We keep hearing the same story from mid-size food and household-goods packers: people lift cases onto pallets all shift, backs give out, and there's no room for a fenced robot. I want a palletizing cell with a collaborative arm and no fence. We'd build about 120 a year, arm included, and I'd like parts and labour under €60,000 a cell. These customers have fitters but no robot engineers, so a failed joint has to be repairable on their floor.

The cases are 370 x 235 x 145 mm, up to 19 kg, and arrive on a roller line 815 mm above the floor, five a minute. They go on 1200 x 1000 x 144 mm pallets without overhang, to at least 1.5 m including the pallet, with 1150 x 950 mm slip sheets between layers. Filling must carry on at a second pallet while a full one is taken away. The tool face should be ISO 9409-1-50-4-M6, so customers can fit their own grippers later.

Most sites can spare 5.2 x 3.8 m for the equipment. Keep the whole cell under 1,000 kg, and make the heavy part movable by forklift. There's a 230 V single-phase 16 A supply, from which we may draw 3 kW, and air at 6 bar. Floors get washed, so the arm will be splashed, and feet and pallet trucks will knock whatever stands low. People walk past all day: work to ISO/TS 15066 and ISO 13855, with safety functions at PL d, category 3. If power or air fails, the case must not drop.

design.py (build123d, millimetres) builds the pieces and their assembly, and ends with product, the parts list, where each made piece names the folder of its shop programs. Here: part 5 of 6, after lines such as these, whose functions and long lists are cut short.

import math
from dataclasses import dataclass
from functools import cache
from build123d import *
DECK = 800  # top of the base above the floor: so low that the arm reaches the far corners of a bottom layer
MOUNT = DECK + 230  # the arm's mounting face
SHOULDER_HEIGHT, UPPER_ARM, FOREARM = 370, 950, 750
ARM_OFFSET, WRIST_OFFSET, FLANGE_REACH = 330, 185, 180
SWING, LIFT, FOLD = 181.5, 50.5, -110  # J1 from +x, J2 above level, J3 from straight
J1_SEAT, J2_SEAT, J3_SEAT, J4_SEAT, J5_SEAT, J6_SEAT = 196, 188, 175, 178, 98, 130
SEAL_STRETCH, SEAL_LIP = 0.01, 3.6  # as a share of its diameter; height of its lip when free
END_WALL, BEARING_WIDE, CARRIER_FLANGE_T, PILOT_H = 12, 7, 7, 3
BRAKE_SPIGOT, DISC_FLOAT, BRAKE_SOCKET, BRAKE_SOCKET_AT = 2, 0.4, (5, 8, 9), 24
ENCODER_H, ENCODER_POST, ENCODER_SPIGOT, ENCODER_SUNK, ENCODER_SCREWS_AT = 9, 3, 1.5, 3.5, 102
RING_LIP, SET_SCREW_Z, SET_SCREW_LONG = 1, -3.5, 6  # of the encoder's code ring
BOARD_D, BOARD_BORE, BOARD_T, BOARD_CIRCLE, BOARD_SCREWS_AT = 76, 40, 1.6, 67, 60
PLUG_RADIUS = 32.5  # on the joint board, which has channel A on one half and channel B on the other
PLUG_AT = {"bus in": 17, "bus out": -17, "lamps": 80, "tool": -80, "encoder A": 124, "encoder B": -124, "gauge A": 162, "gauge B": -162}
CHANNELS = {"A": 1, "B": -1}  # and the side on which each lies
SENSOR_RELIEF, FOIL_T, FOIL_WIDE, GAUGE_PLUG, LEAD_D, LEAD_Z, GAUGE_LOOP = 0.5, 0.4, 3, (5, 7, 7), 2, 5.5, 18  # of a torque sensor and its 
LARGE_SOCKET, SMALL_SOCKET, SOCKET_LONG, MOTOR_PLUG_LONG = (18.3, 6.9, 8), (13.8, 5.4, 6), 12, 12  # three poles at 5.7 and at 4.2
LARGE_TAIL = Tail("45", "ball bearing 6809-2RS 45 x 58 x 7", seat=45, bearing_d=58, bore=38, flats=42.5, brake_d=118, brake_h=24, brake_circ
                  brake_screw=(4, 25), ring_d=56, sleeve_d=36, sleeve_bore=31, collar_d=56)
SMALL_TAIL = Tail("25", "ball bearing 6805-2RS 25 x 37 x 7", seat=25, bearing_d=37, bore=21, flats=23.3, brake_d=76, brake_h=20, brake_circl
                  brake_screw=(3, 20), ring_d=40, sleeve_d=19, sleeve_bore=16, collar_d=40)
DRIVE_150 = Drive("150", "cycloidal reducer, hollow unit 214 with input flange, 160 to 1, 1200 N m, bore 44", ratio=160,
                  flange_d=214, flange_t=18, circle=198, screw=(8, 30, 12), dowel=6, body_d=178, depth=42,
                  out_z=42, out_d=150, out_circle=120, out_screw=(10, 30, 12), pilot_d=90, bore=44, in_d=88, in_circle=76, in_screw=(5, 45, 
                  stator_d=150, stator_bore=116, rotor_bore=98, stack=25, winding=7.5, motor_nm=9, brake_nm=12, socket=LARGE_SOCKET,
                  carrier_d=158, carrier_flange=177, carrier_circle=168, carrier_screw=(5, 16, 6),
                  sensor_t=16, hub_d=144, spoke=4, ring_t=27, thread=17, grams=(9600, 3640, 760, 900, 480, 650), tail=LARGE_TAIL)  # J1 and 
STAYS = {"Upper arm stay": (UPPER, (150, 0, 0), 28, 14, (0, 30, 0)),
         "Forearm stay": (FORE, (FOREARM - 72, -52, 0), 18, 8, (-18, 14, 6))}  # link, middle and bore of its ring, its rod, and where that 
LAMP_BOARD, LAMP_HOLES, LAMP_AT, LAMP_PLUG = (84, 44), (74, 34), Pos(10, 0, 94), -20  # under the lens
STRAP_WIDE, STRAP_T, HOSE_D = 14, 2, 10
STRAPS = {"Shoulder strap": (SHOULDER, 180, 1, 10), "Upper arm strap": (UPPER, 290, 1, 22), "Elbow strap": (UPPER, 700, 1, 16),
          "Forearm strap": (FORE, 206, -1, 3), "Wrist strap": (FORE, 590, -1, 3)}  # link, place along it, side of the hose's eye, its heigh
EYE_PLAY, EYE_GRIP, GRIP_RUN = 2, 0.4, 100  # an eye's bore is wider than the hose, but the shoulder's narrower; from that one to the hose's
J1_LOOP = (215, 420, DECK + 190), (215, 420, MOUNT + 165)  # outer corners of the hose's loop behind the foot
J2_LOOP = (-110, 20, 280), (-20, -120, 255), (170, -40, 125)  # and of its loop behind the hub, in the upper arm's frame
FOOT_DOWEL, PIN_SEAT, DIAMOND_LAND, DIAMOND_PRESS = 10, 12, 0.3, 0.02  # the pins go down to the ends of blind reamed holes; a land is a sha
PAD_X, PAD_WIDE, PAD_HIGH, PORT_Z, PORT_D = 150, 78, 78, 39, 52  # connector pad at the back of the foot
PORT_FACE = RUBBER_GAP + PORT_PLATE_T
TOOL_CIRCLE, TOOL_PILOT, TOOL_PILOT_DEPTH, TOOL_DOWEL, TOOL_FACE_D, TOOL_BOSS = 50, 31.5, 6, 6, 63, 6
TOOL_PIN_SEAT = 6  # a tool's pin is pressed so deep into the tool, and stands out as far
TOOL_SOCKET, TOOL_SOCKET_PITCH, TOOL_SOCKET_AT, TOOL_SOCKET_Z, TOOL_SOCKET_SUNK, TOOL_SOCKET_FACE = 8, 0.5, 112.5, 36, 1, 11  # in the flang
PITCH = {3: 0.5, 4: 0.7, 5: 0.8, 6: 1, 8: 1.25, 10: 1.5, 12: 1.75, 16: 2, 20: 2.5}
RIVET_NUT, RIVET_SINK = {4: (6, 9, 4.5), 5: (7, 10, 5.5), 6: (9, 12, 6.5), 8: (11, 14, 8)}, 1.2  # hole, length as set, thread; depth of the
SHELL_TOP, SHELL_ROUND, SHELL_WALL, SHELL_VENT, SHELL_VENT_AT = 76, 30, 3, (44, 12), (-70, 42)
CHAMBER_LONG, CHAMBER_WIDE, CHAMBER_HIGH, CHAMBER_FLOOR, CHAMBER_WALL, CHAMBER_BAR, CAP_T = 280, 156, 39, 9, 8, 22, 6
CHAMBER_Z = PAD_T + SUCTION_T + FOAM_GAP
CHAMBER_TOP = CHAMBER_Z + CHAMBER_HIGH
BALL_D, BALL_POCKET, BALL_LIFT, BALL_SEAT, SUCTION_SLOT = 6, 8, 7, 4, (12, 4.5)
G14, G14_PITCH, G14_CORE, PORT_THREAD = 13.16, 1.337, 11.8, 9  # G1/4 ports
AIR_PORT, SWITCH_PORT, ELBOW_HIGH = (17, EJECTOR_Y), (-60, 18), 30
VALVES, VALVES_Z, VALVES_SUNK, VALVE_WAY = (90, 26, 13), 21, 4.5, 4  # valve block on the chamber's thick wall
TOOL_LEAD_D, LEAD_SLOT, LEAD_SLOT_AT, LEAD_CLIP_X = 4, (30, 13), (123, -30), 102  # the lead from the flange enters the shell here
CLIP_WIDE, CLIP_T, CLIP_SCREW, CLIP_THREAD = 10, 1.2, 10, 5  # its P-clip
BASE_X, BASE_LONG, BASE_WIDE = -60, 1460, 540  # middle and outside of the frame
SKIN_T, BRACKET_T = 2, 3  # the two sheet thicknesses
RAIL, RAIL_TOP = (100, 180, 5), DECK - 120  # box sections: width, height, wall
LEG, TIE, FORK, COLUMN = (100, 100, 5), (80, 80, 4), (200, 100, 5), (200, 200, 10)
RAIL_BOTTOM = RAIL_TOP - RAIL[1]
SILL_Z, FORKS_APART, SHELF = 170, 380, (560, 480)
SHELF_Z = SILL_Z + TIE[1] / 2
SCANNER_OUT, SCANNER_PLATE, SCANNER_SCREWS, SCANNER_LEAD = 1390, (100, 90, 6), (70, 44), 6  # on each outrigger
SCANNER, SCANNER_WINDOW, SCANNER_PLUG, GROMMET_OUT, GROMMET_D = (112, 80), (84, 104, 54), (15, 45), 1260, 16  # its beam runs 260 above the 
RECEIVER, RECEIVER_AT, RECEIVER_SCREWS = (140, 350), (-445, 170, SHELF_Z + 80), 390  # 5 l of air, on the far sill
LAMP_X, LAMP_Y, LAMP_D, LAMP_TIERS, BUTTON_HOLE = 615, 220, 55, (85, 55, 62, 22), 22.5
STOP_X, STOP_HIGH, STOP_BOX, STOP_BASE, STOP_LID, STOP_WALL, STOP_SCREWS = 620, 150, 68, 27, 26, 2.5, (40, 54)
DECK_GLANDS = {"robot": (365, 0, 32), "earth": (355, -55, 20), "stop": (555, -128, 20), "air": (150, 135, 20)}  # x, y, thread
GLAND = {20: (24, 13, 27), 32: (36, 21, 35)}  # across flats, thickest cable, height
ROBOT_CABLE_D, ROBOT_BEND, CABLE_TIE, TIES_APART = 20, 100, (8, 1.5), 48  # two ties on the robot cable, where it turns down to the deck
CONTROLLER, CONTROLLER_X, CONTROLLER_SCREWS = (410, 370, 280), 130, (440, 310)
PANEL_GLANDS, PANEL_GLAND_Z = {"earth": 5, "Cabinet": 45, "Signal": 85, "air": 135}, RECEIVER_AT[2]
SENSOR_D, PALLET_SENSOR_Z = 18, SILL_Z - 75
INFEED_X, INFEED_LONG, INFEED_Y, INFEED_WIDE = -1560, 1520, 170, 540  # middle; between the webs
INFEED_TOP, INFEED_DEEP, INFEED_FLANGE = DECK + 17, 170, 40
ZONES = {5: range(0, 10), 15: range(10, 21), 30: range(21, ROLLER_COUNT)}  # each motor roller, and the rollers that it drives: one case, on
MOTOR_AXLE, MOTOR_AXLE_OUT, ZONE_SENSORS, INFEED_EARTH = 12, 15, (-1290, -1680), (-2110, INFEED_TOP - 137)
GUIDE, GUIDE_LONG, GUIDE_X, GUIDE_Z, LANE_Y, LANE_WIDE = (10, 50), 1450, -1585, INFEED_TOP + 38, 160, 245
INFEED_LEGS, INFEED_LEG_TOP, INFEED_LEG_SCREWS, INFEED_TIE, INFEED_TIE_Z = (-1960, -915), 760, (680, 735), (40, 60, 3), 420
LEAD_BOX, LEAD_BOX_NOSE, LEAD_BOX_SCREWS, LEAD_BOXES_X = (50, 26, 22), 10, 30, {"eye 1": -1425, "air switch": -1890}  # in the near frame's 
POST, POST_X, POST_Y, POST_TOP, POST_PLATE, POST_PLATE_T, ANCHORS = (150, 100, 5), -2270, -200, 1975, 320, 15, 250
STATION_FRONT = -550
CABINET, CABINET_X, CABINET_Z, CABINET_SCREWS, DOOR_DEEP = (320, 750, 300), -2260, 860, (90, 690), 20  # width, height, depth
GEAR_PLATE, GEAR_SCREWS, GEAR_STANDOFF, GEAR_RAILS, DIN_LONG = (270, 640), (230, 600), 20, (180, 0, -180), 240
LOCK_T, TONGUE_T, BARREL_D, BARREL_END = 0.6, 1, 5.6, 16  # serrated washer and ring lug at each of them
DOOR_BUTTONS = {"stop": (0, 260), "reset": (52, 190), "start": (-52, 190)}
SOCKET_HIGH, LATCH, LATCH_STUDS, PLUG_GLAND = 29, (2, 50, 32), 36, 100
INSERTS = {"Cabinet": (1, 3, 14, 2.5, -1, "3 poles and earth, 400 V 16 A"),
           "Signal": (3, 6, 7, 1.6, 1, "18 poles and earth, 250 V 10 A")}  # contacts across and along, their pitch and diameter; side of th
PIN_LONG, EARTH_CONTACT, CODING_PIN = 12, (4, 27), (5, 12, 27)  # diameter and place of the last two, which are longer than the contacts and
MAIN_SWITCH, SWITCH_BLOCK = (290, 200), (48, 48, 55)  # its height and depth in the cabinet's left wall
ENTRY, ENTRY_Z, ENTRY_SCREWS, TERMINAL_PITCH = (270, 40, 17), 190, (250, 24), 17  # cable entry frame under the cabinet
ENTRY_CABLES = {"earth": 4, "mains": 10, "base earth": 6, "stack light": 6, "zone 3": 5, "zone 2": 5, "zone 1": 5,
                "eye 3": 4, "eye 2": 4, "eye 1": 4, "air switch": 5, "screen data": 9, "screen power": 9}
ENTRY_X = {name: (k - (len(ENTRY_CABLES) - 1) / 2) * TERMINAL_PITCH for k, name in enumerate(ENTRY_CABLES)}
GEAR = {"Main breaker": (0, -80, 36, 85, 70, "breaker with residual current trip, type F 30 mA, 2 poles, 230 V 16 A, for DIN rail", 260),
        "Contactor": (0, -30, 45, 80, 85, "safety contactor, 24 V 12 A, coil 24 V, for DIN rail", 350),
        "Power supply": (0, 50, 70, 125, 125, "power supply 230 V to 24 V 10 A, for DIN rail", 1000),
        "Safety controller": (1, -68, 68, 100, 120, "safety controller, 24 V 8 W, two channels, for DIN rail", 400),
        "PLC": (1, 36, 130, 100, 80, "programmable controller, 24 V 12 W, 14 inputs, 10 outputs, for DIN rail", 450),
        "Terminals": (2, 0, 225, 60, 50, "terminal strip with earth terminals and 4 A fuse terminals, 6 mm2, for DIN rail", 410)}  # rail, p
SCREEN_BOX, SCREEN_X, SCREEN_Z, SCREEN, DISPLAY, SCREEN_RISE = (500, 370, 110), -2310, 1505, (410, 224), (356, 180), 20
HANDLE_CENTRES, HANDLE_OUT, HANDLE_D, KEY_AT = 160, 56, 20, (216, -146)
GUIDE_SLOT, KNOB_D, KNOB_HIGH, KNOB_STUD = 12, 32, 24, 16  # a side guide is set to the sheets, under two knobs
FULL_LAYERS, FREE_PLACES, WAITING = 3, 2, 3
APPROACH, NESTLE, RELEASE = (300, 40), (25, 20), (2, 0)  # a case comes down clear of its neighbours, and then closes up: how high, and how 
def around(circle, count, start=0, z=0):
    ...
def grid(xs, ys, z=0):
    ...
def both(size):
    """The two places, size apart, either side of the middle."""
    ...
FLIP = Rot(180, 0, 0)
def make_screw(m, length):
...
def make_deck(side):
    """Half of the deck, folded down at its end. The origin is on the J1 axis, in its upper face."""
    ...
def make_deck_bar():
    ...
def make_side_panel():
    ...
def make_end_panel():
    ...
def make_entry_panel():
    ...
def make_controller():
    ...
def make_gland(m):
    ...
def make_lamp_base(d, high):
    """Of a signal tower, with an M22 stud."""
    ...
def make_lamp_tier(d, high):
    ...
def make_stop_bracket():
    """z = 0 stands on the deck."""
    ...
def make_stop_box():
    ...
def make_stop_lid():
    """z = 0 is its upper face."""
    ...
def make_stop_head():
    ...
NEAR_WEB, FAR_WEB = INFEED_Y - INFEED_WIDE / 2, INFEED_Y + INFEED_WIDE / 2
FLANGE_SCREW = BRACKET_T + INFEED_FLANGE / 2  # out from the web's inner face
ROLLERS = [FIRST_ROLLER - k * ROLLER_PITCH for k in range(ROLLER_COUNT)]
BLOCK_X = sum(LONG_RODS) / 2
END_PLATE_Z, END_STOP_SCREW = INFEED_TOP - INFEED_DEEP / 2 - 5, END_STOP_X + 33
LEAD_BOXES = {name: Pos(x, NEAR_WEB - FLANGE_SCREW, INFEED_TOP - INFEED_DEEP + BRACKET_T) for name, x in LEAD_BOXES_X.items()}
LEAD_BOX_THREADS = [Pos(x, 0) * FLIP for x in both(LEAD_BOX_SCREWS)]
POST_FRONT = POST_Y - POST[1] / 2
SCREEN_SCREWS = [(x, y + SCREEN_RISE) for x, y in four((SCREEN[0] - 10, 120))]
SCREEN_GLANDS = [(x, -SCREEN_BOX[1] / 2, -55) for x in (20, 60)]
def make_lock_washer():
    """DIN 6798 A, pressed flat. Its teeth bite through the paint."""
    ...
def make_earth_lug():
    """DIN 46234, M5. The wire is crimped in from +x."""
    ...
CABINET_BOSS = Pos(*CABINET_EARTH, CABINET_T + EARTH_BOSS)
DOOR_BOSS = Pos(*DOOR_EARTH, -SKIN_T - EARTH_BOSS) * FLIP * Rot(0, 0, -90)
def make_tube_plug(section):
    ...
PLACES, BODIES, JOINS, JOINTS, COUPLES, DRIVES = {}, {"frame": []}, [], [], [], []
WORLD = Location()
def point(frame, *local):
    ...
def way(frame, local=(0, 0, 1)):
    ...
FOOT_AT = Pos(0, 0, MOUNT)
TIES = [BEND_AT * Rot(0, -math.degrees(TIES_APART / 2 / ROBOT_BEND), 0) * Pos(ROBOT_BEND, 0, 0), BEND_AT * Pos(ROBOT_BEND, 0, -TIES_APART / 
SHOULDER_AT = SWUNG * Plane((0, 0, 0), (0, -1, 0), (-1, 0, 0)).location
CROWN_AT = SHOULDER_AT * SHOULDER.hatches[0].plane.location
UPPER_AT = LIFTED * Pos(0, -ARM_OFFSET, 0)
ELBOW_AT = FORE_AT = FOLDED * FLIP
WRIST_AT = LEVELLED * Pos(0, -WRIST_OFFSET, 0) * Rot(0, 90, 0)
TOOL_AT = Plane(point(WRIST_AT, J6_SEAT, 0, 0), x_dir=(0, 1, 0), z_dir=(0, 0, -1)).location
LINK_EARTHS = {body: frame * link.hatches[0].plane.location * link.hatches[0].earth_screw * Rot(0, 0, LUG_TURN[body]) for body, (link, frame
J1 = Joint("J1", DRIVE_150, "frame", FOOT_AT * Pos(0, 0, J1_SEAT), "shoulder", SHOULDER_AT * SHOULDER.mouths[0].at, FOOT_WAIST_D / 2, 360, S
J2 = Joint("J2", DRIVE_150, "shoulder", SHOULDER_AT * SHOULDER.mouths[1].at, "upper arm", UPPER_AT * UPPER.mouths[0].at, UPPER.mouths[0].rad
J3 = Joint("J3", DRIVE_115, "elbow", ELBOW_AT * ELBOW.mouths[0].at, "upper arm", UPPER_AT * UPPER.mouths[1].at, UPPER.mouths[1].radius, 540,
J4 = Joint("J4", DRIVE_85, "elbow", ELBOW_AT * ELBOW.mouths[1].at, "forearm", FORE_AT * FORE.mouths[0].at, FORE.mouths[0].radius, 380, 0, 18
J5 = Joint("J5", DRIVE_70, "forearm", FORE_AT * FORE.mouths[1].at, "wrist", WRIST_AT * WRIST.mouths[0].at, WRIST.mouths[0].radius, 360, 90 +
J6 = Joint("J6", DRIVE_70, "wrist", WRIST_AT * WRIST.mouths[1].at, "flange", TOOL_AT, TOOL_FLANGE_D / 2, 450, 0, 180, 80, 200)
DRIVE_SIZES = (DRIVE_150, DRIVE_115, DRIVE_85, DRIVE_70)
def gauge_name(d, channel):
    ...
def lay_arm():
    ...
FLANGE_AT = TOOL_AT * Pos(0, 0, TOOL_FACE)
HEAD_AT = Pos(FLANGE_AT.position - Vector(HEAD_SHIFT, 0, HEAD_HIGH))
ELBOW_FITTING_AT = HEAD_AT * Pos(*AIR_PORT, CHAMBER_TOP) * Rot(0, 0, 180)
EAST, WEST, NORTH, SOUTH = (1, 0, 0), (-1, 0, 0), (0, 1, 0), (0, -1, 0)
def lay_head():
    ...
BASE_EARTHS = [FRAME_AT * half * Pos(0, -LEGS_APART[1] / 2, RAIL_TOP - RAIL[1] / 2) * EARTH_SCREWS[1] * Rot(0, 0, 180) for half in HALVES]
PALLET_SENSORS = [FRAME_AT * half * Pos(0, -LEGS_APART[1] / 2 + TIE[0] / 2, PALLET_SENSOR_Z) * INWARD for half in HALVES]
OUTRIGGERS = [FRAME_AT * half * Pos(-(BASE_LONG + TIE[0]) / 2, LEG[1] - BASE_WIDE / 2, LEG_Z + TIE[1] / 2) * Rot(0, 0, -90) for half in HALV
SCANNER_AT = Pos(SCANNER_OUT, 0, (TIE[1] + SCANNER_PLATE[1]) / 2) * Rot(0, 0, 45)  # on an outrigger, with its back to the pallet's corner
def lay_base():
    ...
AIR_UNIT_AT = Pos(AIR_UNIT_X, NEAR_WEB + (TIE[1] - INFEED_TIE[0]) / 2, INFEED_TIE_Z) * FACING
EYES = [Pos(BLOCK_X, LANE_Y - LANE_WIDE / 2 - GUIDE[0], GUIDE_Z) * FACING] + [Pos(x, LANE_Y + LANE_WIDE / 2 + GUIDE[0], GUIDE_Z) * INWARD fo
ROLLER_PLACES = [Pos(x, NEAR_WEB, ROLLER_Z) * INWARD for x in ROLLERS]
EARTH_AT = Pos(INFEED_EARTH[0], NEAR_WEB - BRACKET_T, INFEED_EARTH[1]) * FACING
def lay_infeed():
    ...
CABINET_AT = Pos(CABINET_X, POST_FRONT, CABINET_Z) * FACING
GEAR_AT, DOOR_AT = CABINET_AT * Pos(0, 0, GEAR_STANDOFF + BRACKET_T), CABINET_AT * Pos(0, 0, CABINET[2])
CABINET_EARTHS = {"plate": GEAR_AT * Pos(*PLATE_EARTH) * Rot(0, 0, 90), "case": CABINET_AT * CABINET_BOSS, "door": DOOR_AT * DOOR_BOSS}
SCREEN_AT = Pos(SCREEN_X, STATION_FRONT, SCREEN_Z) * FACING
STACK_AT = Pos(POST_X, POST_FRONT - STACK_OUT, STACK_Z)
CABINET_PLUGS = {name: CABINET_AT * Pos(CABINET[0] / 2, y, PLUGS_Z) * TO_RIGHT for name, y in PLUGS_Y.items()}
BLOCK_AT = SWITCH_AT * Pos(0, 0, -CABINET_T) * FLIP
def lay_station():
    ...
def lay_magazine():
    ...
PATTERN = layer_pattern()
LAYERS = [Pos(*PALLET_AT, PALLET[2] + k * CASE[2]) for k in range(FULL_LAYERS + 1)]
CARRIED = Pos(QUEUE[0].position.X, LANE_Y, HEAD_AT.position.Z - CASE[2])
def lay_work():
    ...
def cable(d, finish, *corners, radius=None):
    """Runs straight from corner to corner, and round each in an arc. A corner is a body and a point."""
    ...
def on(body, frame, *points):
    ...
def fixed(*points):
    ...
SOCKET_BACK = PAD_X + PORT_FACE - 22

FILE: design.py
TRUNK = [*on("frame", FOOT_AT, (SOCKET_BACK, 0, PORT_Z), (100, 0, PORT_Z), (58, 0, 19), (0, 0, 19)), *on("shoulder", SHOULDER_AT, (0, 0, 0)),
         *on("upper arm", UPPER_AT, (0, 0, 0), (UPPER_ARM, 0, 0)), *on("elbow", ELBOW_AT, (0, 0, 0)),
         *on("forearm", FORE_AT, (560, 0, 0), (FOREARM - 110, -52, 0), (FOREARM, -52, 0)), *on("wrist", WRIST_AT, (0, 30, 0))]  # the harness's middle
AFTER = {J1: 4, J2: 5, J3: 7, J4: 8, J5: 11}  # the trunk's first corner beyond each joint


def strand(radius, angle):
    """One cable's place in the harness, carried round the trunk's corners."""
    side, line = Vector(0, radius, 0).rotate(Axis.X, angle), []
    runs = [(b - a).normalized() for (_, a), (_, b) in zip(TRUNK, TRUNK[1:])]
    for (body, at), come, go in zip(TRUNK, [runs[0], *runs], [*runs, runs[-1]]):
        mitre = (come + go).normalized()
        shift = side - come * (side.dot(mitre) / come.dot(mitre))
        line.append((body, at + shift))
        side = shift - go * shift.dot(go)
    return line


def in_bore(line, j, body, z):
    """Where a strand that runs along a joint's axis passes a height of its drive."""
    at, axis = line[AFTER[j]][1], way(j.seat)
    return [(body, at + axis * (z - (at - j.seat.position).dot(axis)))]


def behind(line, j, back):
    return in_bore(line, j, j.seat_body, j.drive.clamp_z - back)


def before(line, j, out):
    return in_bore(line, j, j.out_body, j.drive.sensor_top + out)


def motor_line(d):
    """How far from the axis a motor's cable runs to its plug."""
    return d.carrier_d / 2 + d.socket[1] / 2 + 0.5


def to_motor(j, back):
    d = j.drive
    return on(j.seat_body, j.seat, (motor_line(d), 0, d.clamp_z - back), (motor_line(d), 0, d.socket_z - SOCKET_LONG / 2 - MOTOR_PLUG_LONG))


def to_board(j, plug, back=16):
    d = j.drive
    return on(j.seat_body, j.seat * Rot(0, 0, PLUG_AT[plug]), (PLUG_RADIUS, 0, d.clamp_z - back), (PLUG_RADIUS, 0, d.board_z - BOARD_T - 4))


def from_board(j, plug, back=16):
    return to_board(j, plug, back)[::-1]


def to_link_earth(body):
    """Both earth cores of a link are crimped in its one lug."""
    z = LOCK_T + BARREL_D / 2
    return on(body, LINK_EARTHS[body], (BARREL_END + 16, 0, z), (BARREL_END, 0, z))


def arm_cables():
    """Each line is a bundle of loose, finely stranded cores in a braid, laid with slack for its joints' twist."""
    power, signal, earth, bus_d = "orange rubber", "#2e8b3d rubber", "green-yellow rubber", 4.5
    m2, m3, m4, m5, m6, bus, pe = strand(9.5, 210), strand(9.5, 330), strand(9.5, 90), strand(3.2, 90), strand(3.2, 210), strand(3.2, 330), strand(6, 30)
    rise = J1_SEAT + J1.drive.clamp_z - PORT_Z
    to_lug, from_lug = to_link_earth, lambda body: to_link_earth(body)[::-1]
    cables = [
        cable(7, power, *on("frame", FOOT_AT, (SOCKET_BACK, 0, PORT_Z + 12)), *to_motor(J1, rise - 12)),
        cable(7, power, *m2[:4], *before(m2, J1, 45), *to_motor(J2, 15)),
        cable(7, power, *m3[:7], *behind(m3, J3, 40), *to_motor(J3, 40), radius=25),
        cable(5, power, *m4[:7], *behind(m4, J3, 32), *to_motor(J4, 10)),
        cable(5, power, *m5[:10], *on("forearm", FORE_AT, (FOREARM - 50, -52, 0), (FOREARM - 30, -44, 36)), *to_motor(J5, 20)),
        cable(5, power, *m6[:11], *before(m6, J5, 28), *to_motor(J6, 22)),
        cable(3, earth, *pe[:4], *before(pe, J1, 45), *to_lug("shoulder")),
        cable(3, earth, *from_lug("shoulder"), *behind(pe, J2, 24), *before(pe, J2, 45), *to_lug("upper arm")),
        cable(3, earth, *from_lug("upper arm"), ("upper arm", pe[5][1] + way(UPPER_AT, EAST) * 100), pe[6], *behind(pe, J3, 24), *to_lug("elbow")),
        cable(3, earth, *from_lug("elbow"), *behind(pe, J4, 24), *pe[8:10], ("forearm", pe[9][1] + way(FORE_AT, EAST) * 60), *to_lug("forearm")),
        cable(3, earth, *from_lug("forearm"), *behind(pe, J5, 24), *before(pe, J5, 24), *to_lug("wrist")),
        cable(bus_d, signal, *on("frame", FOOT_AT, (SOCKET_BACK, 14, PORT_Z - 8)), *to_board(J1, "bus in", rise + 8)),
        cable(bus_d, signal, *from_board(J1, "bus out"), *behind(bus, J1, 16), *before(bus, J1, 60), *to_board(J2, "bus in")),
        cable(bus_d, signal, *from_board(J2, "bus out"), *behind(bus, J2, 16), *bus[5:7], *behind(bus, J3, 16), *to_board(J3, "bus in")),
        cable(bus_d, signal, *from_board(J3, "bus out"), *to_board(J4, "bus in")),
        cable(bus_d, signal, *from_board(J4, "bus out"), *behind(bus, J4, 16), *bus[8:10], ("forearm", bus[9][1] + way(FORE_AT, EAST) * 64), *to_board(J5, "bus in", 26)),
        cable(bus_d, signal, *from_board(J5, "bus out"), *behind(bus, J5, 16), *before(bus, J5, 24), *to_board(J6, "bus in", 26)),
        cable(TOOL_LEAD_D, signal, *from_board(J6, "tool"), *on("wrist", J6.seat, (0, 0, J6.drive.clamp_z - 16)),
              *on("flange", TOOL_AT, (0, 0, TOOL_SOCKET_Z + 0.5)), *on("flange", TOOL_AT * TOOL_SOCKET_IN, (-0.5, 0, -7)), radius=12.5),
        cable(3, "grey rubber", *from_board(J2, "lamps", 24), *on("shoulder", CROWN_AT * LAMP_AT, (LAMP_PLUG, 0, -24), (LAMP_PLUG, 0, -4)))]
    for j in (J1, J2, J3, J4, J5, J6):
        d, t = j.drive, j.drive.tail
        for channel in CHANNELS:  # screened; clipped on the sleeve's collar, with a slack loop behind the board
            spoke, wall, z = j.out * gauge_spoke(d, channel), t.sleeve_bore / 2 - 1.3, d.sensor_top + LEAD_Z
            cables.append(cable(LEAD_D, "grey rubber", *on(j.out_body, spoke, (d.out_circle / 2 + 1 - GAUGE_PLUG[0] / 2, 0, z), (wall, 0, z)),
                                *on(j.seat_body, spoke, (wall, 0, d.clamp_z - GAUGE_LOOP)), *to_board(j, f"gauge {channel}", GAUGE_LOOP), radius=7))
        coil = (t.brake_d + BRAKE_SOCKET[0]) / 2  # the brake's pair leaves the motor's cable behind the board
        cables.append(cable(2, "red rubber", *on(j.seat_body, j.seat, (motor_line(d), 3, d.clamp_z + 4), (motor_line(d), 4, d.board_z)),
                            *on(j.seat_body, j.seat * Rot(0, 0, BRAKE_SOCKET_AT), (coil, 0, d.brake_back), (coil, 0, d.wall_out - 1 - BRAKE_SOCKET[2])), radius=7))
    return cables


def head_leads():
    """From the plug on the flange in a loop to the shell, through its clip to the valve block, and from there to the vacuum switch."""
    (x, y), top, side, z = LEAD_SLOT_AT, CHAMBER_TOP + CLIP_T + TOOL_LEAD_D / 2, -CHAMBER_WIDE / 2 - 8, CHAMBER_Z + VALVES_Z - 3
    left, right = (AIR_PORT[0] + end for end in both(VALVES[0]))
    switch = SWITCH_PORT[0] + 18
    return [cable(TOOL_LEAD_D, "black rubber", *on("flange", TOOL_AT * TOOL_SOCKET_IN, (0, 0, 26), (0, 0, 62)),
                  *on("flange", HEAD_AT, (x + 44, y, top + 26), (x - 8, y, top), (right + 18, y, top), (right + 18, side, top + 1), (right + 18, side + 1, z), (right, side + 1, z)), radius=12.5),
            cable(3, "black rubber", *on("flange", HEAD_AT, (switch, SWITCH_PORT[1] - 15, top), (switch, side + 2, top), (switch, side + 2, z), (left, side + 2, z)), radius=10)]


def through_eye(name, body, frame):
    eye = hose_eye(name)
    return on(body, frame, eye - Vector(40, 0, 0), eye + Vector(40, 0, 0))


def air_hose():
    """From the air unit to the receiver; then in a black sleeve from the deck to the upper arm, and bare from there to the head.
    The deck's gland and the shoulder's strap hold it. The service loop between them takes the whole range of J1, and the one above takes that of J2;
    both stay clear of the stacks. It slides in the other straps' eyes, so elbow and wrist draw on the upper loop."""
    x, y, _ = DECK_GLANDS["air"]
    out, lower = AIR_UNIT_AT * Pos(44, 0, 30), through_eye("Upper arm strap", "upper arm", UPPER_AT)
    bare = ("upper arm", lower[1][1] + way(UPPER_AT, EAST) * 30)
    held = on("shoulder", SHOULDER_AT * Pos(hose_eye("Shoulder strap")), (0, -GRIP_RUN, 0), (0, 0, 0), (0, GRIP_RUN, 0))
    (rx, ry, rz), ports = RECEIVER_AT, RECEIVER[1] / 2 + 12
    drop, gland, under, over = point(out, 60, 0, 0), PANEL_GLANDS["air"], RAIL_TOP - 80, COLUMN_Z + 35
    filling = cable(HOSE_D, "black rubber", *fixed(out.position, drop, (drop.X, drop.Y, rz), (drop.X, gland, rz), (-750, gland, rz), (rx - ports - 40, ry, rz), (rx - ports, ry, rz)), radius=60)
    sleeve = cable(HOSE_D, "black rubber", *fixed((rx + ports, ry, rz), (-170, ry, rz), (-170, y, RAIL_BOTTOM - 60), (-170, y, under), (260, y, under), (260, y, over), (x, y, over),
                                                  (x, y, DECK + 130), *J1_LOOP),
                   *held, *on("upper arm", UPPER_AT, *J2_LOOP), *lower, bare, radius=90)
    red = cable(HOSE_D, "#b8283c rubber", bare, *through_eye("Elbow strap", "upper arm", UPPER_AT), *on("upper arm", UPPER_AT, (UPPER_ARM + 70, 150, 135)),
                *on("elbow", ELBOW_AT, (-85, 10, -132), (60, -20, -122)), *through_eye("Forearm strap", "forearm", FORE_AT), *through_eye("Wrist strap", "forearm", FORE_AT),
                *on("forearm", FORE_AT, (FOREARM + 30, 0, -112)), *on("flange", HEAD_AT, (-150, -10, SHELL_TOP + 20), (-150, -108, SHELL_TOP - 6), (-60, AIR_PORT[1], CHAMBER_TOP + ELBOW_HIGH)),
                *on("flange", ELBOW_FITTING_AT, (10, 0, ELBOW_HIGH)), radius=70)
    feed = AIR_UNIT_AT * Pos(-44, 0, 30)
    return [filling, sleeve, red, cable(HOSE_D, "blue rubber", *on("frame", feed, (0, 0, 0), (-70, 0, 0)), *fixed((-1260, -200, 5), (-1500, 700, 5)), radius=60)]


def terminal(name, along=0, row=1):
    """A screw terminal of the cabinet's gear, and the point in front of it where wires turn."""
    rail, x, _, high, deep = GEAR[name][:5]
    at = (x + along, GEAR_RAILS[rail] + row * (high / 2 - 9))
    return on("frame", GEAR_AT, (*at, deep - 18), (*at, 165))


def to_lug(at, high):
    """An earth wire's last corners: down from so high over the surface, and into the lug's barrel."""
    z = LOCK_T + BARREL_D / 2
    return on("frame", at, (BARREL_END + 24, 0, high), (BARREL_END + 24, 0, z), (BARREL_END, 0, z))


UNDER_CABINET = CABINET_Z - CABINET[1] / 2 - 90


def to_cabinet(name, finish, *corners, radius=None):
    """A cable that goes on, up through its grommet in the entry frame, to the terminal strip."""
    x, floor = ENTRY_X[name], -CABINET[1] / 2
    inside = on("frame", CABINET_AT, (x, UNDER_CABINET - CABINET_Z, ENTRY_Z), (x, floor - ENTRY[2] - 8, ENTRY_Z), (x, floor + 60, ENTRY_Z), (x, GEAR_RAILS[2] - 21, ENTRY_Z))
    return cable(ENTRY_CABLES[name], finish, *corners, *inside, terminal("Terminals", x, -1)[0], radius=radius)


def along_far_frame(x, k):
    """In the far channel to behind the legs, and across under the infeed."""
    y, z, across = FAR_WEB + FLANGE_SCREW, INFEED_TOP - INFEED_DEEP + 7 * k, INFEED_LEGS[0] - 80 - 7 * k
    return fixed((x - 40, y, z + 12), (across, y, z + 12), (across, y + 55, z + 12), (across, y + 55, z - 60), (across, NEAR_WEB - 60, z - 60), (across, POST_FRONT - 90, UNDER_CABINET))


def into_base(name):
    """Along the floor under the infeed, and up through a gland of the entry panel."""
    y = PANEL_GLANDS[name]
    return fixed((-1160, y, 6), (-1000, y, 6), (-880, y, PANEL_GLAND_Z))


def by_lead_box(name, finish, *corners):
    """A sensor's lead to its box in the near channel, and the cable from there to the cabinet."""
    box, nose, z = LEAD_BOXES[name], LEAD_BOX[0] / 2 + LEAD_BOX_NOSE, LEAD_BOX[2] / 2
    ends = [on("frame", box, (side * (nose + 50), -55, z), (side * (nose + 25), 0, z), (side * nose, 0, z)) for side in (1, -1)]
    return [cable(ENTRY_CABLES[name], finish, *corners, *ends[0], radius=16),
            to_cabinet(name, finish, *ends[1][::-1], *fixed((box.position.X - nose - 70, POST_FRONT, UNDER_CABINET)), radius=20)]


def cell_cables():
    black, grey, lid = "black rubber", "light grey rubber", SHELF_Z + BRACKET_T + CONTROLLER[2]
    side, port = CONTROLLER_X - CONTROLLER[0] / 2, MOUNT + PORT_Z
    (rx, ry, _), (ex, ey, _), (sx, sy, _) = (DECK_GLANDS[name] for name in ("robot", "earth", "stop"))
    low, stop = UNDER_CABINET, DECK + STOP_HIGH + STOP_BASE / 2
    cables = [
        cable(ROBOT_CABLE_D, black, *fixed((PAD_X + PORT_FACE + 106, 0, port), (rx, ry, port), TIES[1].position, (rx, ry, lid + 190), (300, ry, lid + 90), (300, ry, lid)), radius=ROBOT_BEND),
        cable(7, grey, *on("frame", FOOT_AT * FOOT_EARTH_AT, (BARREL_END, 0, LOCK_T + BARREL_D / 2), (BARREL_END + 26, 0, LOCK_T + BARREL_D / 2)),  # the arm's earth strap
              *fixed((200, ey - 30, port - 36), (225, ey, DECK + 130), (ex, ey, DECK + 60), (ex, ey, lid + 150), (300, -60, lid + 70), (300, -60, lid)), radius=60),
        cable(8, grey, *fixed((STOP_X - STOP_BOX / 2, 0, stop), (490, 0, stop), (480, -40, stop - 60), (sx, sy, DECK + 65), (sx, sy, lid + 80), (300, -110, lid + 80), (300, -110, lid)))]
    for sign in (-1, 1):
        cables.append(cable(6, black, *fixed((LAMP_X, sign * LAMP_Y, DECK), (LAMP_X, sign * LAMP_Y, RAIL_TOP + 50), (480, sign * 90, RAIL_TOP + 50), (480, sign * 90, lid + 60),
                                             (250, sign * 90, lid + 60), (250, sign * 90, lid))))
    for at in PALLET_SENSORS:
        y = point(at, 0, 0, 80).Y
        cables.append(cable(4, black, *on("frame", at, (0, 0, 34 + BRACKET_T), (0, 0, 80)), *fixed((BASE_X, y, SILL_Z), (-200, y, SILL_Z), (-200, y, lid - 80), (side, y, lid - 80))))
    for at, face in zip(OUTRIGGERS, (side, side + CONTROLLER[0])):
        rise = point(at, -40, 150, 0)
        cables.append(cable(SCANNER_LEAD, black, *on("frame", at * SCANNER_AT, (0, SCANNER_PLUG[1], 0), (0, SCANNER_PLUG[1] + 20, 0)),
                            *on("frame", at, (GROMMET_OUT, 0, TIE[1] + 10), (GROMMET_OUT, 0, 0), (-40, 0, 0)), *fixed(rise, (rise.X, rise.Y, lid - 110), (face, rise.Y, lid - 110)), radius=25))
    for k, (name, plug) in enumerate(reversed(CABINET_PLUGS.items())):
        start = point(plug, 0, 0, PLUG_GLAND)
        cables.append(cable(11, black, *fixed(start, (-1930 + 30 * k, start.Y, start.Z), (-1910 + 30 * k, start.Y - 30 * k, 6), (-1330 + 50 * k, start.Y - 30 * k, 6)), *into_base(name),
                            *fixed((side, PANEL_GLANDS[name], PANEL_GLAND_Z)), radius=70))
    for k, (gland, name) in enumerate(zip(SCREEN_GLANDS, ("screen power", "screen data"))):
        (x, y, z), loop = point(SCREEN_AT, *gland), STATION_FRONT + 100
        cables.append(to_cabinet(name, black, *on("frame", SCREEN_AT, (gland[0], SCREEN_RISE - SCREEN[1] / 2 + 14, -44), (gland[0], -140, gland[2])),
                                 *fixed((x, y, z - 30), (x, y, z - 68), (-2200, y + 20 * k, z - 68), (-2030 + 14 * k, loop - 10, z - 33 - 16 * k), (-1890 - 18 * k, loop, z - 290),
                                        (-1880 - 18 * k, loop, low + 220), (-1990, loop, low)), radius=260))
    for k, motor in enumerate(ZONES):
        lead = on("frame", ROLLER_PLACES[motor], (0, 0, INFEED_WIDE + MOTOR_AXLE_OUT), (0, 0, INFEED_WIDE + INFEED_FLANGE - 4))
        cables.append(to_cabinet(f"zone {k + 1}", black, *lead, *fixed(lead[1][1] - Vector(0, 0, 60)), *along_far_frame(ROLLERS[motor], k), radius=18))
    for k, at in enumerate(EYES[1:]):
        x, y = at.position.X, FAR_WEB + INFEED_FLANGE + 8
        cables.append(to_cabinet(f"eye {k + 2}", grey, *on("frame", at, (0, 0, 34)), *fixed((x, y, GUIDE_Z), (x, y, INFEED_TOP - 70)), *along_far_frame(x, k + 3)))
    eye, switch, earth, wire = point(EYES[0], 0, 0, 34), point(AIR_UNIT_AT, 24, 43, 47), "green-yellow rubber", "dark grey rubber"
    (mains, bond), below = (CABINET_X + ENTRY_X[name] for name in ("mains", "base earth")), POST_FRONT - ENTRY_Z
    near, far = BASE_EARTHS
    inside = fixed((-140, PANEL_GLANDS["earth"], PANEL_GLAND_Z), (-140, PANEL_GLANDS["earth"], far.position.Z))
    cables += [
        to_cabinet("mains", black, *fixed((-2750, below, 5), (mains, below, 5)), radius=60),
        to_cabinet("stack light", black, *on("frame", STACK_AT, (0, 0, 0), (0, 0, -42), (-100, 0, -42), (-100, 100, -110)), *fixed((POST_X - 100, POST_Y, low)), radius=25),
        *by_lead_box("eye 1", grey, *fixed(eye, eye + Vector(0, -20, 0), eye + Vector(0, -22, 42), (BLOCK_X, -205, eye.Z + 42), (BLOCK_X - 20, -205, END_PLATE_Z))),
        *by_lead_box("air switch", black, *fixed(switch, switch + Vector(0, -50, 0), (-1700, -190, INFEED_TOP - INFEED_DEEP - 40))),
        to_cabinet("earth", earth, *to_lug(EARTH_AT, 70)[::-1], *fixed((INFEED_EARTH[0], POST_FRONT - 30, low - 12))),
        to_cabinet("base earth", earth, *[*fixed((bond, below, 6), (-1240, below, 6)), *into_base("earth"), *inside, *to_lug(far, 70)][::-1], radius=40),
        cable(4, earth, *fixed((-40, -100, lid), (-40, -100, near.position.Z)), *to_lug(near, 70))]
    live, rollers, signals = (("Terminals", ENTRY_X[name]) for name in ("mains", "zone 2", "eye 1"))
    for y, end in ((12, live), (-12, ("Main breaker", -8, -1))):
        cables.append(cable(5, wire, *terminal(*end), *on("frame", BLOCK_AT, (0, y, SWITCH_BLOCK[2] + 24), (0, y, SWITCH_BLOCK[2]))))
    for a, b in ((("Main breaker", 8), ("Power supply", -25)), (("Power supply", -8), ("Contactor", 8)), (("Contactor", 8, -1), rollers),
                 (("Power supply", -8, -1), ("Safety controller", 25)), (("Power supply", 25, -1), ("PLC", 51)), (("Contactor", -8, -1), ("Safety controller", 8)), (("PLC", 0, -1), signals)):
        cables.append(cable(5, wire, *terminal(*a), *terminal(*b)[::-1]))
    for name, (at, high) in zip(("earth", "screen data", "screen power"), zip(CABINET_EARTHS.values(), (165, 176, 100))):
        cables.append(cable(4, earth, *terminal("Terminals", ENTRY_X[name]), *to_lug(at, high)))
    for name, unit, y, finish in (("Cabinet", ("Main breaker", -8), 0, wire), ("Cabinet", ("Terminals", ENTRY_X["base earth"]), EARTH_CONTACT[1], earth),
                                  ("Signal", ("Safety controller", -25, -1), -6, wire), ("Signal", ("PLC", 51, -1), 6, wire), ("Signal", ("Terminals", ENTRY_X["air switch"]), EARTH_CONTACT[1], earth)):
        cables.append(cable(5 if finish is wire else 4, finish, *terminal(*unit), *on("frame", CABINET_PLUGS[name], (-120, y, -34), (0, y, -34), (0, y, -12)), radius=18))
    for (name, at), along in zip(DOOR_BUTTONS.items(), (-25, -8, 25)):
        cables.append(cable(4, "blue rubber", *on("frame", DOOR_AT, (*at, -50), (*at, -85)), *terminal("Safety controller", along)[::-1]))
    return cables + [cable(3, "blue rubber", *on("frame", SCREEN_AT, (*KEY_AT, -50), (*KEY_AT, -75), (150, 0, -75), (150, 0, -45)))]


ORDER = [*lay_base(), *lay_arm(), *lay_head(), *lay_infeed(), *lay_station(), *lay_magazine(), *lay_work()]


def pose(seconds, *angles, rollers=None):
    return {"move": {f"J{k + 1}": angle for k, angle in enumerate(angles)} | ({f"roller {min(ZONES) + 1}": rollers} if rollers else {}), "seconds": seconds}


def over_pallet(high, aside):
    """The six angles that hold the carried case, turned crosswise, so high over the next free place and so far toward its open sides."""
    grip = FLANGE_AT.position - CARRIED.position
    x, y, z = point(LAYERS[-1] * PATTERN[-FREE_PLACES], grip.X + aside, grip.Y + aside, grip.Z + high)
    out, up = math.sqrt(x**2 + y**2 - WRIST_OFFSET**2), z + FLANGE_REACH - MOUNT - SHOULDER_HEIGHT
    fold = -math.acos((out**2 + up**2 - UPPER_ARM**2 - FOREARM**2) / (2 * UPPER_ARM * FOREARM))
    lift = math.atan2(up, out) - math.atan2(FOREARM * math.sin(fold), UPPER_ARM + FOREARM * math.cos(fold))
    j1, j2, j3 = (math.degrees(math.atan2(y, x) + math.atan2(WRIST_OFFSET, out)) - SWING) % 360, LIFT - math.degrees(lift), FOLD - math.degrees(fold)
    return j1, j2, j3, 0, -j2 - j3, j1 - 90


SHOW = [pose(0.9, 0, -4, 2, 0, 2, 0),
        pose(1.5, 50, -13, 4, 20, -6, -40, rollers=720),
        pose(1.5, *over_pallet(*APPROACH), rollers=1440),
        pose(1, *over_pallet(*NESTLE)),
        pose(0.4, *over_pallet(*RELEASE)),
        {"light": True, "seconds": 1}]


# ======================================================================== what the pieces are
def made(name, material, finish, folder=None, **more):
    return {name: {"folder": folder or name.lower().replace(" ", "_"), "material": material, "finish": finish, **more}}


def bought(name, what, material, finish, grams, *threads, **more):
    return {name: {"bought": what, "material": material, "finish": finish, "grams": grams, **({"threads": list(threads)} if threads else {}), **more}}


def thread(m, depth, at=WORLD, male=False, pitch=None):
    """It runs down from its place."""
    return {"male": male, "d": m, "pitch": pitch or PITCH[m], "from": at.position, "to": point(at, 0, 0, -depth)}


def threads(m, depth, places):
    return [thread(m, depth, at) for at in places]


WHITE, PEARL, GREEN, GREY, BLACK, ANODISED = "#f1f0ea paint", "#f1f0ea plastic", "#7fb241 paint", "#77756f paint", "#161616 paint", "#161616 anodised"
CAST, ALU, STEEL, STAINLESS, EPDM = "aluminium A356", "aluminium 6061-T6", "mild steel S235", "stainless steel 304", "rubber EPDM"


def fasteners():
    norms = {"Screw": "ISO4762", "Button screw": "ISO7380", "Sunk screw": "ISO10642", "Set screw": "ISO4026", "Nut": "ISO4032", "Dowel": "ISO2338"}
    pieces = {name: {"bought": f"{norms[kind]} {size}"} for name in PLACES for kind, _, size in [name.rpartition(" ")] if kind in norms}
    for (m, (_, long, threaded)), grams in zip(RIVET_NUT.items(), (1.2, 1.8, 3.6, 6)):
        pieces |= bought(f"Rivet nut M{m}", f"blind rivet nut M{m}, countersunk head, sheet 2-5, steel", "steel", "zinc steel", grams, thread(m, threaded, Pos(0, 0, threaded - long)))
    return pieces | bought("Diamond pin", f"diamond locating pin {FOOT_DOWEL} x 24, press shank r6, hardened", "steel", "steel", 11)

def arm_pieces():
    pieces = made("Foot", CAST, BLACK) | made("Foot floor", STEEL, "zinc steel") | made("Connector plate", STEEL, "blackened steel") | made("Tool flange", ALU, ANODISED)
    pieces |= made("Floor gasket", EPDM, "black rubber") | made("Connector gasket", EPDM, "black rubber")
    for name in ("Shoulder", "Upper arm", "Elbow", "Forearm", "Wrist"):
        pieces |= made(name, CAST, WHITE)
    for name in ("Shoulder", "Lower arm", "Upper arm", "Elbow", "Forearm", "Wrist"):
        pieces |= made(f"{name} cover", "PC-ABS", PEARL) | made(f"{name} gasket", "foam", "light grey foam")
    pieces |= made("Foot ring", "aluminium 5052-H32", GREEN) | made("Elbow ring", "PA12", GREEN) | made("Wrist ring", "PA12", GREEN)
    for name in STAYS:
        pieces |= made(name, "PA12", "black plastic")
    pieces |= made("Status lens", "resin", "#cdf5dc plastic") | made("Lamp board", "FR4", "green") | made("Joint board", "FR4", "green")
    pieces |= made("Flange torque sensor", "alloy steel 42CrMo4", "steel") | {"Tapping screw": {"bought": "TAPPING 2.9x9.5"}}
    for d in DRIVE_SIZES:
        n, motor = d.name, f"frameless servo motor {d.stator_d} x {d.stack}, {d.motor_nm} N m, 200 V"
        pieces |= made(f"Motor carrier {n}", ALU, "aluminium") | made(f"Rotor shaft {n}", "steel C45", "steel")
        pieces |= made(f"Torque sensor {n}", "alloy steel 42CrMo4", "steel") | made(f"Cable sleeve {n}", "PA12", "white plastic")
        pieces |= bought(f"Reducer housing {n}", d.reducer, "steel", "blackened steel", d.grams[0], *threads(d.carrier_screw[0], 12, [at * FLIP for at in carrier_screws(d, -d.depth)]))
        pieces |= bought(f"Reducer output {n}", d.reducer, "steel", "steel", d.grams[1], *threads(d.out_screw[0], 2 * d.out_screw[0], around(d.out_circle, d.out_screw[2], z=d.out_z)))
        pieces |= bought(f"Reducer input {n}", d.reducer, "steel", "steel", d.grams[2], *threads(d.in_screw[0], 12, [at * FLIP for at in around(d.in_circle, d.in_screw[2], z=-d.depth - PILOT_H - 1)]))
        pieces |= bought(f"Stator {n}", motor, "steel", "dark grey paint", d.grams[3]) | bought(f"Windings {n}", motor, "copper", "copper", d.grams[4])
        pieces |= bought(f"Rotor {n}", motor, "steel", "nickel", d.grams[5])
        connector = "keyed latching connector, 3 poles, 600 V, " + ("23 A, pitch 5.7" if d.socket is LARGE_SOCKET else "9 A, pitch 4.2")
        pieces |= bought(f"Motor socket {n}", connector, "PA6", "black plastic", 3) | bought(f"Motor plug {n}", connector, "PA6", "black plastic", 3)
        for channel in CHANNELS:
            pieces |= bought(gauge_name(d, channel), f"strain gauge full bridge 1 kOhm on a polyimide foil, with plug, channel {channel}", "PA6", "#c98a1e plastic", 1.5)
        t = d.tail
        brake, grams = f"slim spring-applied brake 24 V, {d.brake_nm} N m, {t.brake_d} x {t.brake_h}", (1250, 190) if t is LARGE_TAIL else (380, 50)
        pieces |= bought(f"Brake {d.brake}", brake, "steel", "zinc steel", grams[0], *threads(3, 8, encoder_screws(-t.brake_h)))
        pieces |= bought(f"Brake disc {d.brake}", brake, "steel", "dark grey paint", grams[1])
    for t, grams in ((LARGE_TAIL, (22, 18, 50, 50)), (SMALL_TAIL, (12, 10, 75, 42))):
        n, encoder = t.name, f"multi-turn absolute ring encoder 20 bit with two separate reading heads, 5 V, SPI, bore {t.seat - 1}"
        posts = [at * FLIP for at in around(BOARD_CIRCLE, 3, BOARD_SCREWS_AT, -ENCODER_H - ENCODER_POST)]
        pieces |= bought(f"Bearing outer ring {n}", t.bearing, "steel", "steel", grams[0]) | bought(f"Bearing inner ring {n}", t.bearing, "steel", "steel", grams[1])
        pieces |= bought(f"Wave spring {n}", f"wave spring washer for a {t.bearing_d} mm bore, 3 mm free", "spring steel", "blackened steel", round(t.bearing_d / 18), flexible=True)
        pieces |= bought(f"Encoder {n}", encoder, "aluminium", ANODISED, grams[2], *threads(3, 10, posts))
        pieces |= bought(f"Encoder ring {n}", encoder, "steel", "nickel", grams[3], *threads(3, SET_SCREW_LONG, set_screws(t)))
        pieces |= made(f"Harness clamp {n}", "PA12", "black plastic")
    for j in (J1, J2, J3, J4, J5, J6):
        pieces |= bought(f"Lip seal {j.name}", f"axial lip seal {j.drive.flange_d} x {2 * j.seal_radius - 2:.0f} x {SEAL_LIP}, NBR", "rubber NBR", "light grey rubber", round(j.seal_radius / 7))
    for name in STRAPS:
        pieces |= bought(name, "hook-and-loop hose strap 14 x 2", "fabric", "black", 14, flexible=True)
    robot, tool = "circular power and signal connector M40, 37 poles, 500 V 22 A", "circular connector M8, 8 poles, 24 V 2 A"
    pieces |= bought("Robot socket", robot, "zinc", "nickel", 130, thread(40, 20, male=True, pitch=1.5), thread(40, 18, Pos(0, 0, 26), male=True, pitch=1.5))
    pieces |= bought("Robot socket nut", robot, "brass", "nickel", 15, thread(40, 6, Pos(0, 0, 6), pitch=1.5)) | bought("Robot plug", robot + ", cable plug", "zinc", "black paint", 260, thread(40, 18, Pos(0, 0, 26), pitch=1.5))
    return pieces | bought("Tool socket", tool, "brass", "nickel", 8, thread(TOOL_SOCKET, 7, male=True, pitch=TOOL_SOCKET_PITCH), thread(8, 7, Pos(0, 0, 10), male=True, pitch=1))


def head_pieces():
    pieces = made("Foam pad", "foam", "black foam") | made("Suction plate", ALU, ANODISED) | made("Vacuum chamber", "aluminium 6063-T6", "aluminium")
    pieces |= made("End cap", ALU, "aluminium") | made("Cap gasket", EPDM, "black rubber") | made("Suction gasket", "foam", "light grey foam")
    pieces |= made("Head shell", "PC-ABS", PEARL) | made("Tool stub", ALU, ANODISED) | made("Head socket", ALU, "aluminium")
    ejector = "two-stage ejector cartridge 13 and 15 x 80, stepped, with O-rings, screen and non-return flap, 6 bar, 105 l/min of air, 75% vacuum"
    pieces |= bought("Ejector", ejector, "PA6", "red plastic", 12) | bought("Ejector flap", ejector, "rubber NBR", "black rubber", 0.2)
    pieces |= bought("Silencer", "flat sintered silencer G1/4, 10 bar", "brass", "brass", 8, thread(G14, CAP_T - 0.5, male=True, pitch=G14_PITCH))
    pieces |= bought("Valve block", "flange valve block with a bistable vacuum valve and a blow-off valve, 24 V 1 W, 300 l/min, 8 bar", "aluminium", ANODISED, 70)
    pieces |= bought("Lead clip", f"nylon P-clip {TOOL_LEAD_D} mm, {CLIP_WIDE} wide, M4, black", "PA6", "black plastic", 0.6)
    pieces |= {"Valve ball": {"bought": f"BALL {BALL_D}", "rattles": True}}
    pieces |= bought("Tool pin", f"diamond locating pin {TOOL_DOWEL} x {2 * TOOL_PIN_SEAT}, press shank, hardened", "steel", "steel", 2)
    pieces |= bought("Air elbow", "long push-in elbow G1/4, 10 mm tube, 10 bar", "brass", "nickel", 45, thread(G14, 7, male=True, pitch=G14_PITCH))
    pieces |= bought("Vacuum switch", "vacuum switch G1/4, 24 V, 0 to -1 bar", "PA6", "black plastic", 60, thread(G14, 7, male=True, pitch=G14_PITCH))
    return pieces | bought("Tool plug", "circular cable plug M8, 8 poles, 24 V 2 A", "PA6", "black plastic", 3, thread(8, 7, Pos(0, 0, 10), pitch=1))


def cell_pieces():
    pieces, barrel, light = {}, thread(22, 16, male=True, pitch=1.5), "#d9dade paint"
    for name in ("Long rail", "End rail", "Base leg", "Sole plate", "Sill", "Base tie", "Fork tube", "Sensor tab", "Shelf", "Bridge plate", "Column", "Gusset", "Column cap", "Stringer",
                 "Pallet stop", "Stop plate", "Pallet guide", "Outrigger", "Scanner plate",
                 "Side panel", "End panel", "Entry panel", "Left deck", "Right deck", "Stop bracket", "Infeed leg", "Long tie", "Cross tie", "Near frame", "Far frame", "End stop",
                 "Post plate", "Post", "Post cap", "Screen arm", "Screen back", "Stack bracket", "Stand beam", "Stand tie", "Front post", "Rear post", "Tray rib", "Tray", "Side guide"):
        pieces |= made(name, STEEL, GREY)
    for name in ("Long fascia", "Short fascia", "Notice plate", "Screen housing"):
        pieces |= made(name, STEEL, light)
    for name in ("Column cover", "Deck bar", "End plate", "Long rod", "Short rod"):
        pieces |= made(name, STAINLESS, "stainless steel")
    for name in ("Near guide", "Far guide", "Rod clamp"):
        pieces |= made(name, ALU, "aluminium")
    pieces |= made("Adapter plate", STEEL, BLACK) | made("Finger", STEEL, "#33312f paint") | made("Guide block", ALU, ANODISED) | made("Gear plate", "galvanised steel DX51D", "zinc steel")

    pieces |= bought("Levelling foot", "levelling foot M20 x 80, base 100 with two anchor lugs, 2000 kg", "steel", "zinc steel", 1700, thread(20, 76, Pos(0, 0, 100), male=True))
    pieces |= bought("Tube plug", "tube plug 100 x 100 x 5", "PP", "grey plastic", 70) | bought("Spacer", "spacer sleeve 12 x 6.4 x 40", "steel", "zinc steel", 25)
    pieces |= bought("Outrigger plug", "tube plug 80 x 80 x 4", "PP", "grey plastic", 45) | bought("Grommet", "cable grommet for a 16 mm hole, wall 4, cable 6", EPDM, "black rubber", 2.5)
    scanner = "safety laser scanner, 275 degrees, two protective fields to 5.5 m, two pairs of safe outputs, PL d category 3, 24 V 7 W"
    pieces |= bought("Scanner", scanner, "aluminium", "#e8c31e paint", 1050, *threads(5, 8, SCANNER_THREADS)) | bought("Scanner window", scanner, "PC", "#1a1214 plastic", 100)
    pieces |= bought("Lead box", "sensor lead coupler M12, 4 poles, 24 V 4 A, IP67", "PA6", "white plastic", 30, *threads(4, 9, LEAD_BOX_THREADS))
    pieces |= bought("Cable tie", "cable tie 8 x 1.5", "PA6", "white plastic", 1.5)
    pieces |= bought("Guide knob", "star knob 32 with stud M6 x 16", "steel", "stainless steel", 50, thread(6, KNOB_STUD, male=True))
    pieces |= bought("Photo sensor", "diffuse photoelectric sensor M18 x 1, 24 V 30 mA", "brass", "nickel", 45, thread(SENSOR_D, 10, male=True, pitch=1))
    pieces |= bought("Sensor nut", "panel nut M18 x 1", "brass", "nickel", 6, thread(SENSOR_D, 4, Pos(0, 0, 4), pitch=1))
    pieces |= bought("Controller", "robot controller with six servo amplifiers, safe torque off, safe inputs and two safety processors, PL d category 3, 230 V 3 kW", "steel", "light grey paint", 20000)
    pieces |= bought("Air unit", "filter regulator with lockable shut-off valve, 24 V pressure switch and non-return valve, G1/4, 10 bar", "aluminium", "light grey paint", 750)
    pieces |= bought("Air receiver", "air receiver 5 l with bracket and venting drain cock, G1/4, 10 bar", "steel", "#2d5fa0 paint", 3200)
    for m in GLAND:
        gland = f"brass cable gland M{m} x 1.5, cable to {GLAND[m][1]} mm"
        pieces |= bought(f"Gland M{m}", gland, "brass", "nickel", 2 * m, thread(m, 10, male=True, pitch=1.5))
        pieces |= bought(f"Gland nut M{m}", gland, "brass", "nickel", m // 4, thread(m, 4, Pos(0, 0, 4), pitch=1.5))
    pieces |= bought("Button nut", "panel nut M22 x 1.5", "PA6", "grey plastic", 3, thread(22, 5, Pos(0, 0, 5), pitch=1.5))
    lamp, stack = "signal tower 55, two tiers, 24 V 2 W, stud M22", "signal tower 70, four tiers, 24 V 5 W, stud M22"
    pieces |= bought("Pallet lamp base", lamp, "PA6", "#2c3033 plastic", 110, barrel) | bought("Stack light base", stack, "PA6", "#3a3d40 plastic", 150, barrel)
    for name, colour in (("green", "#2f6b50"), ("amber", "#f0763f"), ("cap", "#2c3033")):
        pieces |= bought(f"Pallet lamp {name}", lamp, "PC", f"{colour} plastic", 45)
    for name, colour in (("green", "#7cf0a8"), ("blue", "#2d7fb0"), ("amber", "#e8703a"), ("red", "#b0202e")):
        pieces |= bought(f"Stack light {name}", stack, "PC", f"{colour} plastic", 70)
    station, stop = "boxed emergency stop with mushroom 40 and cable gland, two channels, 24 V 3 A", "panel emergency stop M22 with mushroom 40 and yellow collar, two channels, 24 V 3 A"
    pieces |= bought("Stop box", station, "ABS", "#e8d27a plastic", 71) | bought("Stop lid", station, "ABS", "#e8d27a plastic", 54) | bought("Deck stop head", station, "PA6", "#d0303c plastic", 14)
    pieces |= bought("Stop button", stop, "PA6", "#e8d27a plastic", 42, barrel) | bought("Door stop head", stop, "PA6", "#d0303c plastic", 14)
    for name, colour in (("Start", "#1e4a30"), ("Reset", "#c83a58")):
        button = f"{name.lower()} push button 22 mm, momentary, raised, 1 NO, 24 V"
        pieces |= bought(f"{name} button", button, "PA6", "black plastic", 25, barrel) | bought(f"{name} cap", button, "PC", f"{colour} plastic", 4)
    pieces |= bought("Key switch", "key selector switch 22 mm, 2 positions, 24 V", "PA6", "black plastic", 60, barrel)

    enclosure, panel = "steel enclosure 320 x 750 x 300, IP54, with hinged door", "touch panel 15.6 inch, 24 V 20 W"
    pieces |= bought("Cabinet", enclosure, "steel", GREY, 11000, *threads(6, 14, grid(*map(both, GEAR_SCREWS), GEAR_STANDOFF)), thread(5, 8, CABINET_BOSS))
    pieces |= bought("Cabinet door", enclosure, "steel", GREY, 4300, thread(5, 8, DOOR_BOSS))
    pieces |= bought("Earth lug", "ring terminal lug DIN 46234 M5, 4 to 6 mm2", "copper", "nickel", 1.6)
    pieces |= bought("Lock washer", "serrated lock washer DIN 6798 A 5.3", "spring steel", "zinc steel", 0.3)
    pieces |= bought("Door lock", "quarter-turn cabinet lock M22, double bit", "zinc", "black paint", 50, barrel)
    for name, (*_, side, kind) in INSERTS.items():
        connector = f"heavy-duty connector size 10B, bulkhead housing and hood, inserts of {kind}, coding pin {'left' if side < 0 else 'right'}"
        pieces |= bought(f"{name} socket", connector, "aluminium", "#8c8f94 paint", 150) | bought(f"{name} plug", connector, "aluminium", "#8c8f94 paint", 170)
    isolator = "lockable rotary main switch for a 22 mm hole, 2 poles, 400 V 25 A"
    pieces |= bought("Main switch", isolator, "PA6", "#d0303c plastic", 70, barrel) | bought("Switch block", isolator, "PA6", "grey plastic", 130, thread(22, 16, Pos(0, 0, 16), pitch=1.5))
    pieces |= bought("Entry frame", f"cable entry frame with {len(ENTRY_CABLES)} split grommets and strain relief, IP54", "PA6", "black plastic", 205, *threads(5, 12, [Pos(*at) * FLIP for at in four(ENTRY_SCREWS)]))
    pieces |= bought("Mounting rail", "top-hat rail EN 60715 35 x 7.5 x 240", "steel", "zinc steel", 80)
    for name, (*_, kind, grams) in GEAR.items():
        pieces |= bought(name, kind, "PA6", "light grey plastic", grams)
    pieces |= bought("Touch panel", panel, "aluminium", "#23222c paint", 3200, *threads(4, 5.5, [Pos(x, y - SCREEN_RISE) * FLIP for x, y in SCREEN_SCREWS]))
    pieces |= bought("Display", panel, "glass", "#eeeaf8 plastic", 160)
    pieces |= bought("Handle", "bow handle 20 x 160, M8", "aluminium", "#ececec paint", 200, *threads(8, 16, [Pos(0, y) * FLIP for y in both(HANDLE_CENTRES)]))

    roller, motor = "conveyor roller 32 x 540 on ball bearings, two belt grooves, sprung axle 8", "motor roller 32 x 540 with built-in drive, 24 V 30 W, 200 rpm, 0.6 N m, two belt grooves"
    pieces |= bought("Roller", roller, "steel", "#9db4b8 paint", 640) | bought("Roller axle", roller, "steel", "zinc steel", 340)
    pieces |= bought("Motor roller", motor, "steel", "#9db4b8 paint", 640)
    pieces |= bought("Motor axle", motor, "steel", "zinc steel", 900, thread(MOTOR_AXLE, MOTOR_AXLE_OUT, Pos(0, 0, INFEED_WIDE + MOTOR_AXLE_OUT), male=True, pitch=1))
    pieces |= bought("Axle nut", motor, "steel", "zinc steel", 9, thread(MOTOR_AXLE, 6, Pos(0, 0, 6), pitch=1))
    pieces |= bought("Roller belt", "round drive belt 4 mm, endless, 146 long", "TPU", "#2f8f6a rubber", 2.2)
    pieces |= bought("Case", "corrugated case 370 x 235 x 145", "card", "#bd9664 paint", 270, prop=True) | bought("Pallet", "wooden pallet 1200 x 1000", "pine", "pine", 25000, prop=True)
    return pieces | bought("Sheet stack", "slip sheets 1150 x 950, stack of 30 mm", "card", "#cfb78f paint", 5000, prop=True)


def copies(name, piece):
    return [place * piece for place in PLACES[name]]


if __name__ == "__main__":
    assembly = Compound(children=[
        *copies("Long rail", make_long_rail()),  # Long rail
        *copies("End rail", make_end_rail()),  # End rail
        *copies("Base leg", make_base_leg()),  # Base leg
        *copies("Sole plate", make_sole_plate()),  # Sole plate
        *copies("Sill", make_sill()),  # Sill
        *copies("Base tie", make_base_tie()),  # Base tie
        *copies("Fork tube", brushed(make_fork_tube(), FORK[2])),  # Fork tube
        *copies("Sensor tab", make_sensor_tab()),  # Sensor tab
        *copies("Shelf", make_shelf()),  # Shelf
        *copies("Bridge plate", make_bridge_plate()),  # Bridge plate
        *copies("Column", make_column()),  # Column
        *copies("Gusset", make_gusset()),  # Gusset
        *copies("Column cap", make_column_cap()),  # Column cap
        *copies("Stringer", make_stringer()),  # Stringer
        *copies("Pallet stop", make_pallet_stop()),  # Pallet stop
        *copies("Stop plate", make_stop_plate()),  # Stop plate
        *copies("Pallet guide", make_pallet_guide()),  # Pallet guide
        *copies("Outrigger", make_outrigger()),  # Outrigger
        *copies("Outrigger plug", make_tube_plug(TIE)),  # Outrigger plug
        *copies("Grommet", make_grommet()),  # Grommet
        *copies("Scanner plate", make_scanner_plate()),  # Scanner plate
        *copies("Scanner", make_scanner()),  # Scanner
        *copies("Scanner window", make_scanner_window()),  # Scanner window
        *copies("Screw M5x12", make_screw(5, 12)),  # Screw M5x12
        *copies("Levelling foot", make_levelling_foot()),  # Levelling foot
        *copies("Nut M20", make_nut(20)),  # Nut M20
        *copies("Rivet nut M6", make_rivet_nut(6)),  # Rivet nut M6
        *copies("Rivet nut M5", make_rivet_nut(5)),  # Rivet nut M5
        *copies("Lock washer", make_lock_washer()),  # Lock washer
        *copies("Earth lug", make_earth_lug()),  # Earth lug
        *copies("Button screw M5x8", make_button_screw(5, 8)),  # Button screw M5x8
        *copies("Photo sensor", make_photo_sensor()),  # Photo sensor
        *copies("Sensor nut", make_nut(SENSOR_D, 24, 4)),  # Sensor nut
        *copies("Controller", make_controller()),  # Controller
        *copies("Air receiver", make_receiver()),  # Air receiver
        *copies("Screw M6x16", make_screw(6, 16)),  # Screw M6x16
        *copies("Side panel", brushed(make_side_panel(), SKIN_T)),  # Side panel
        *copies("Button screw M5x10", make_button_screw(5, 10)),  # Button screw M5x10
        *copies("End panel", brushed(make_end_panel(), SKIN_T)),  # End panel
        *copies("Entry panel", brushed(make_entry_panel(), SKIN_T)),  # Entry panel
        *copies("Gland M20", make_gland(20)),  # Gland M20
        *copies("Gland nut M20", make_nut(20, 24, 4)),  # Gland nut M20
        *copies("Long fascia", brushed(make_long_fascia(), SKIN_T)),  # Long fascia
        *copies("Short fascia", make_short_fascia()),  # Short fascia
        *copies("Left deck", brushed(make_deck(-1), SKIN_T)),  # Left deck
        *copies("Deck bar", brushed(make_deck_bar(), SKIN_T)),  # Deck bar
        *copies("Nut M5", make_nut(5)),  # Nut M5
        *copies("Right deck", brushed(make_deck(1), SKIN_T)),  # Right deck
        *copies("Stop bracket", make_stop_bracket()),  # Stop bracket
        *copies("Stop box", make_stop_box()),  # Stop box
        *copies("Screw M4x10", make_screw(4, 10)),  # Screw M4x10
        *copies("Nut M4", make_nut(4)),  # Nut M4
        *copies("Stop lid", make_stop_lid()),  # Stop lid
        *copies("Deck stop head", make_stop_head()),  # Deck stop head
        *copies("Pallet lamp base", make_lamp_base(LAMP_D, LAMP_TIERS[0])),  # Pallet lamp base
        *copies("Pallet lamp green", make_lamp_tier(LAMP_D, LAMP_TIERS[1])),  # Pallet lamp green
        *copies("Pallet lamp amber", make_lamp_tier(LAMP_D, LAMP_TIERS[2])),  # Pallet lamp amber
        *copies("Pallet lamp cap", make_lamp_tier(LAMP_D, LAMP_TIERS[3])),  # Pallet lamp cap
        *copies("Button nut", make_nut(22, 26, 5)),  # Button nut
        *copies("Gland M32", make_gland(32)),  # Gland M32
        *copies("Gland nut M32", make_nut(32, 36, 4)),  # Gland nut M32
        *copies("Button screw M5x16", make_button_screw(5, 16)),  # Button screw M5x16
        *copies("Column cover", brushed(make_column_cover(), SKIN_T)),  # Column cover
        *copies("Adapter plate", make_adapter_plate()),  # Adapter plate
        *copies("Screw M12x35", make_screw(12, 35)),  # Screw M12x35
        *copies("Dowel 10x24", make_dowel(10, 24)),  # Dowel 10x24
        *copies("Diamond pin", make_diamond_pin(FOOT_DOWEL, 2 * PIN_SEAT)),  # Diamond pin
        *copies("Foot", make_foot()),  # Foot
        *copies("Foot ring", make_foot_ring()),  # Foot ring
        *copies("Reducer housing 150", make_reducer_housing(DRIVE_150)),  # Reducer housing 150
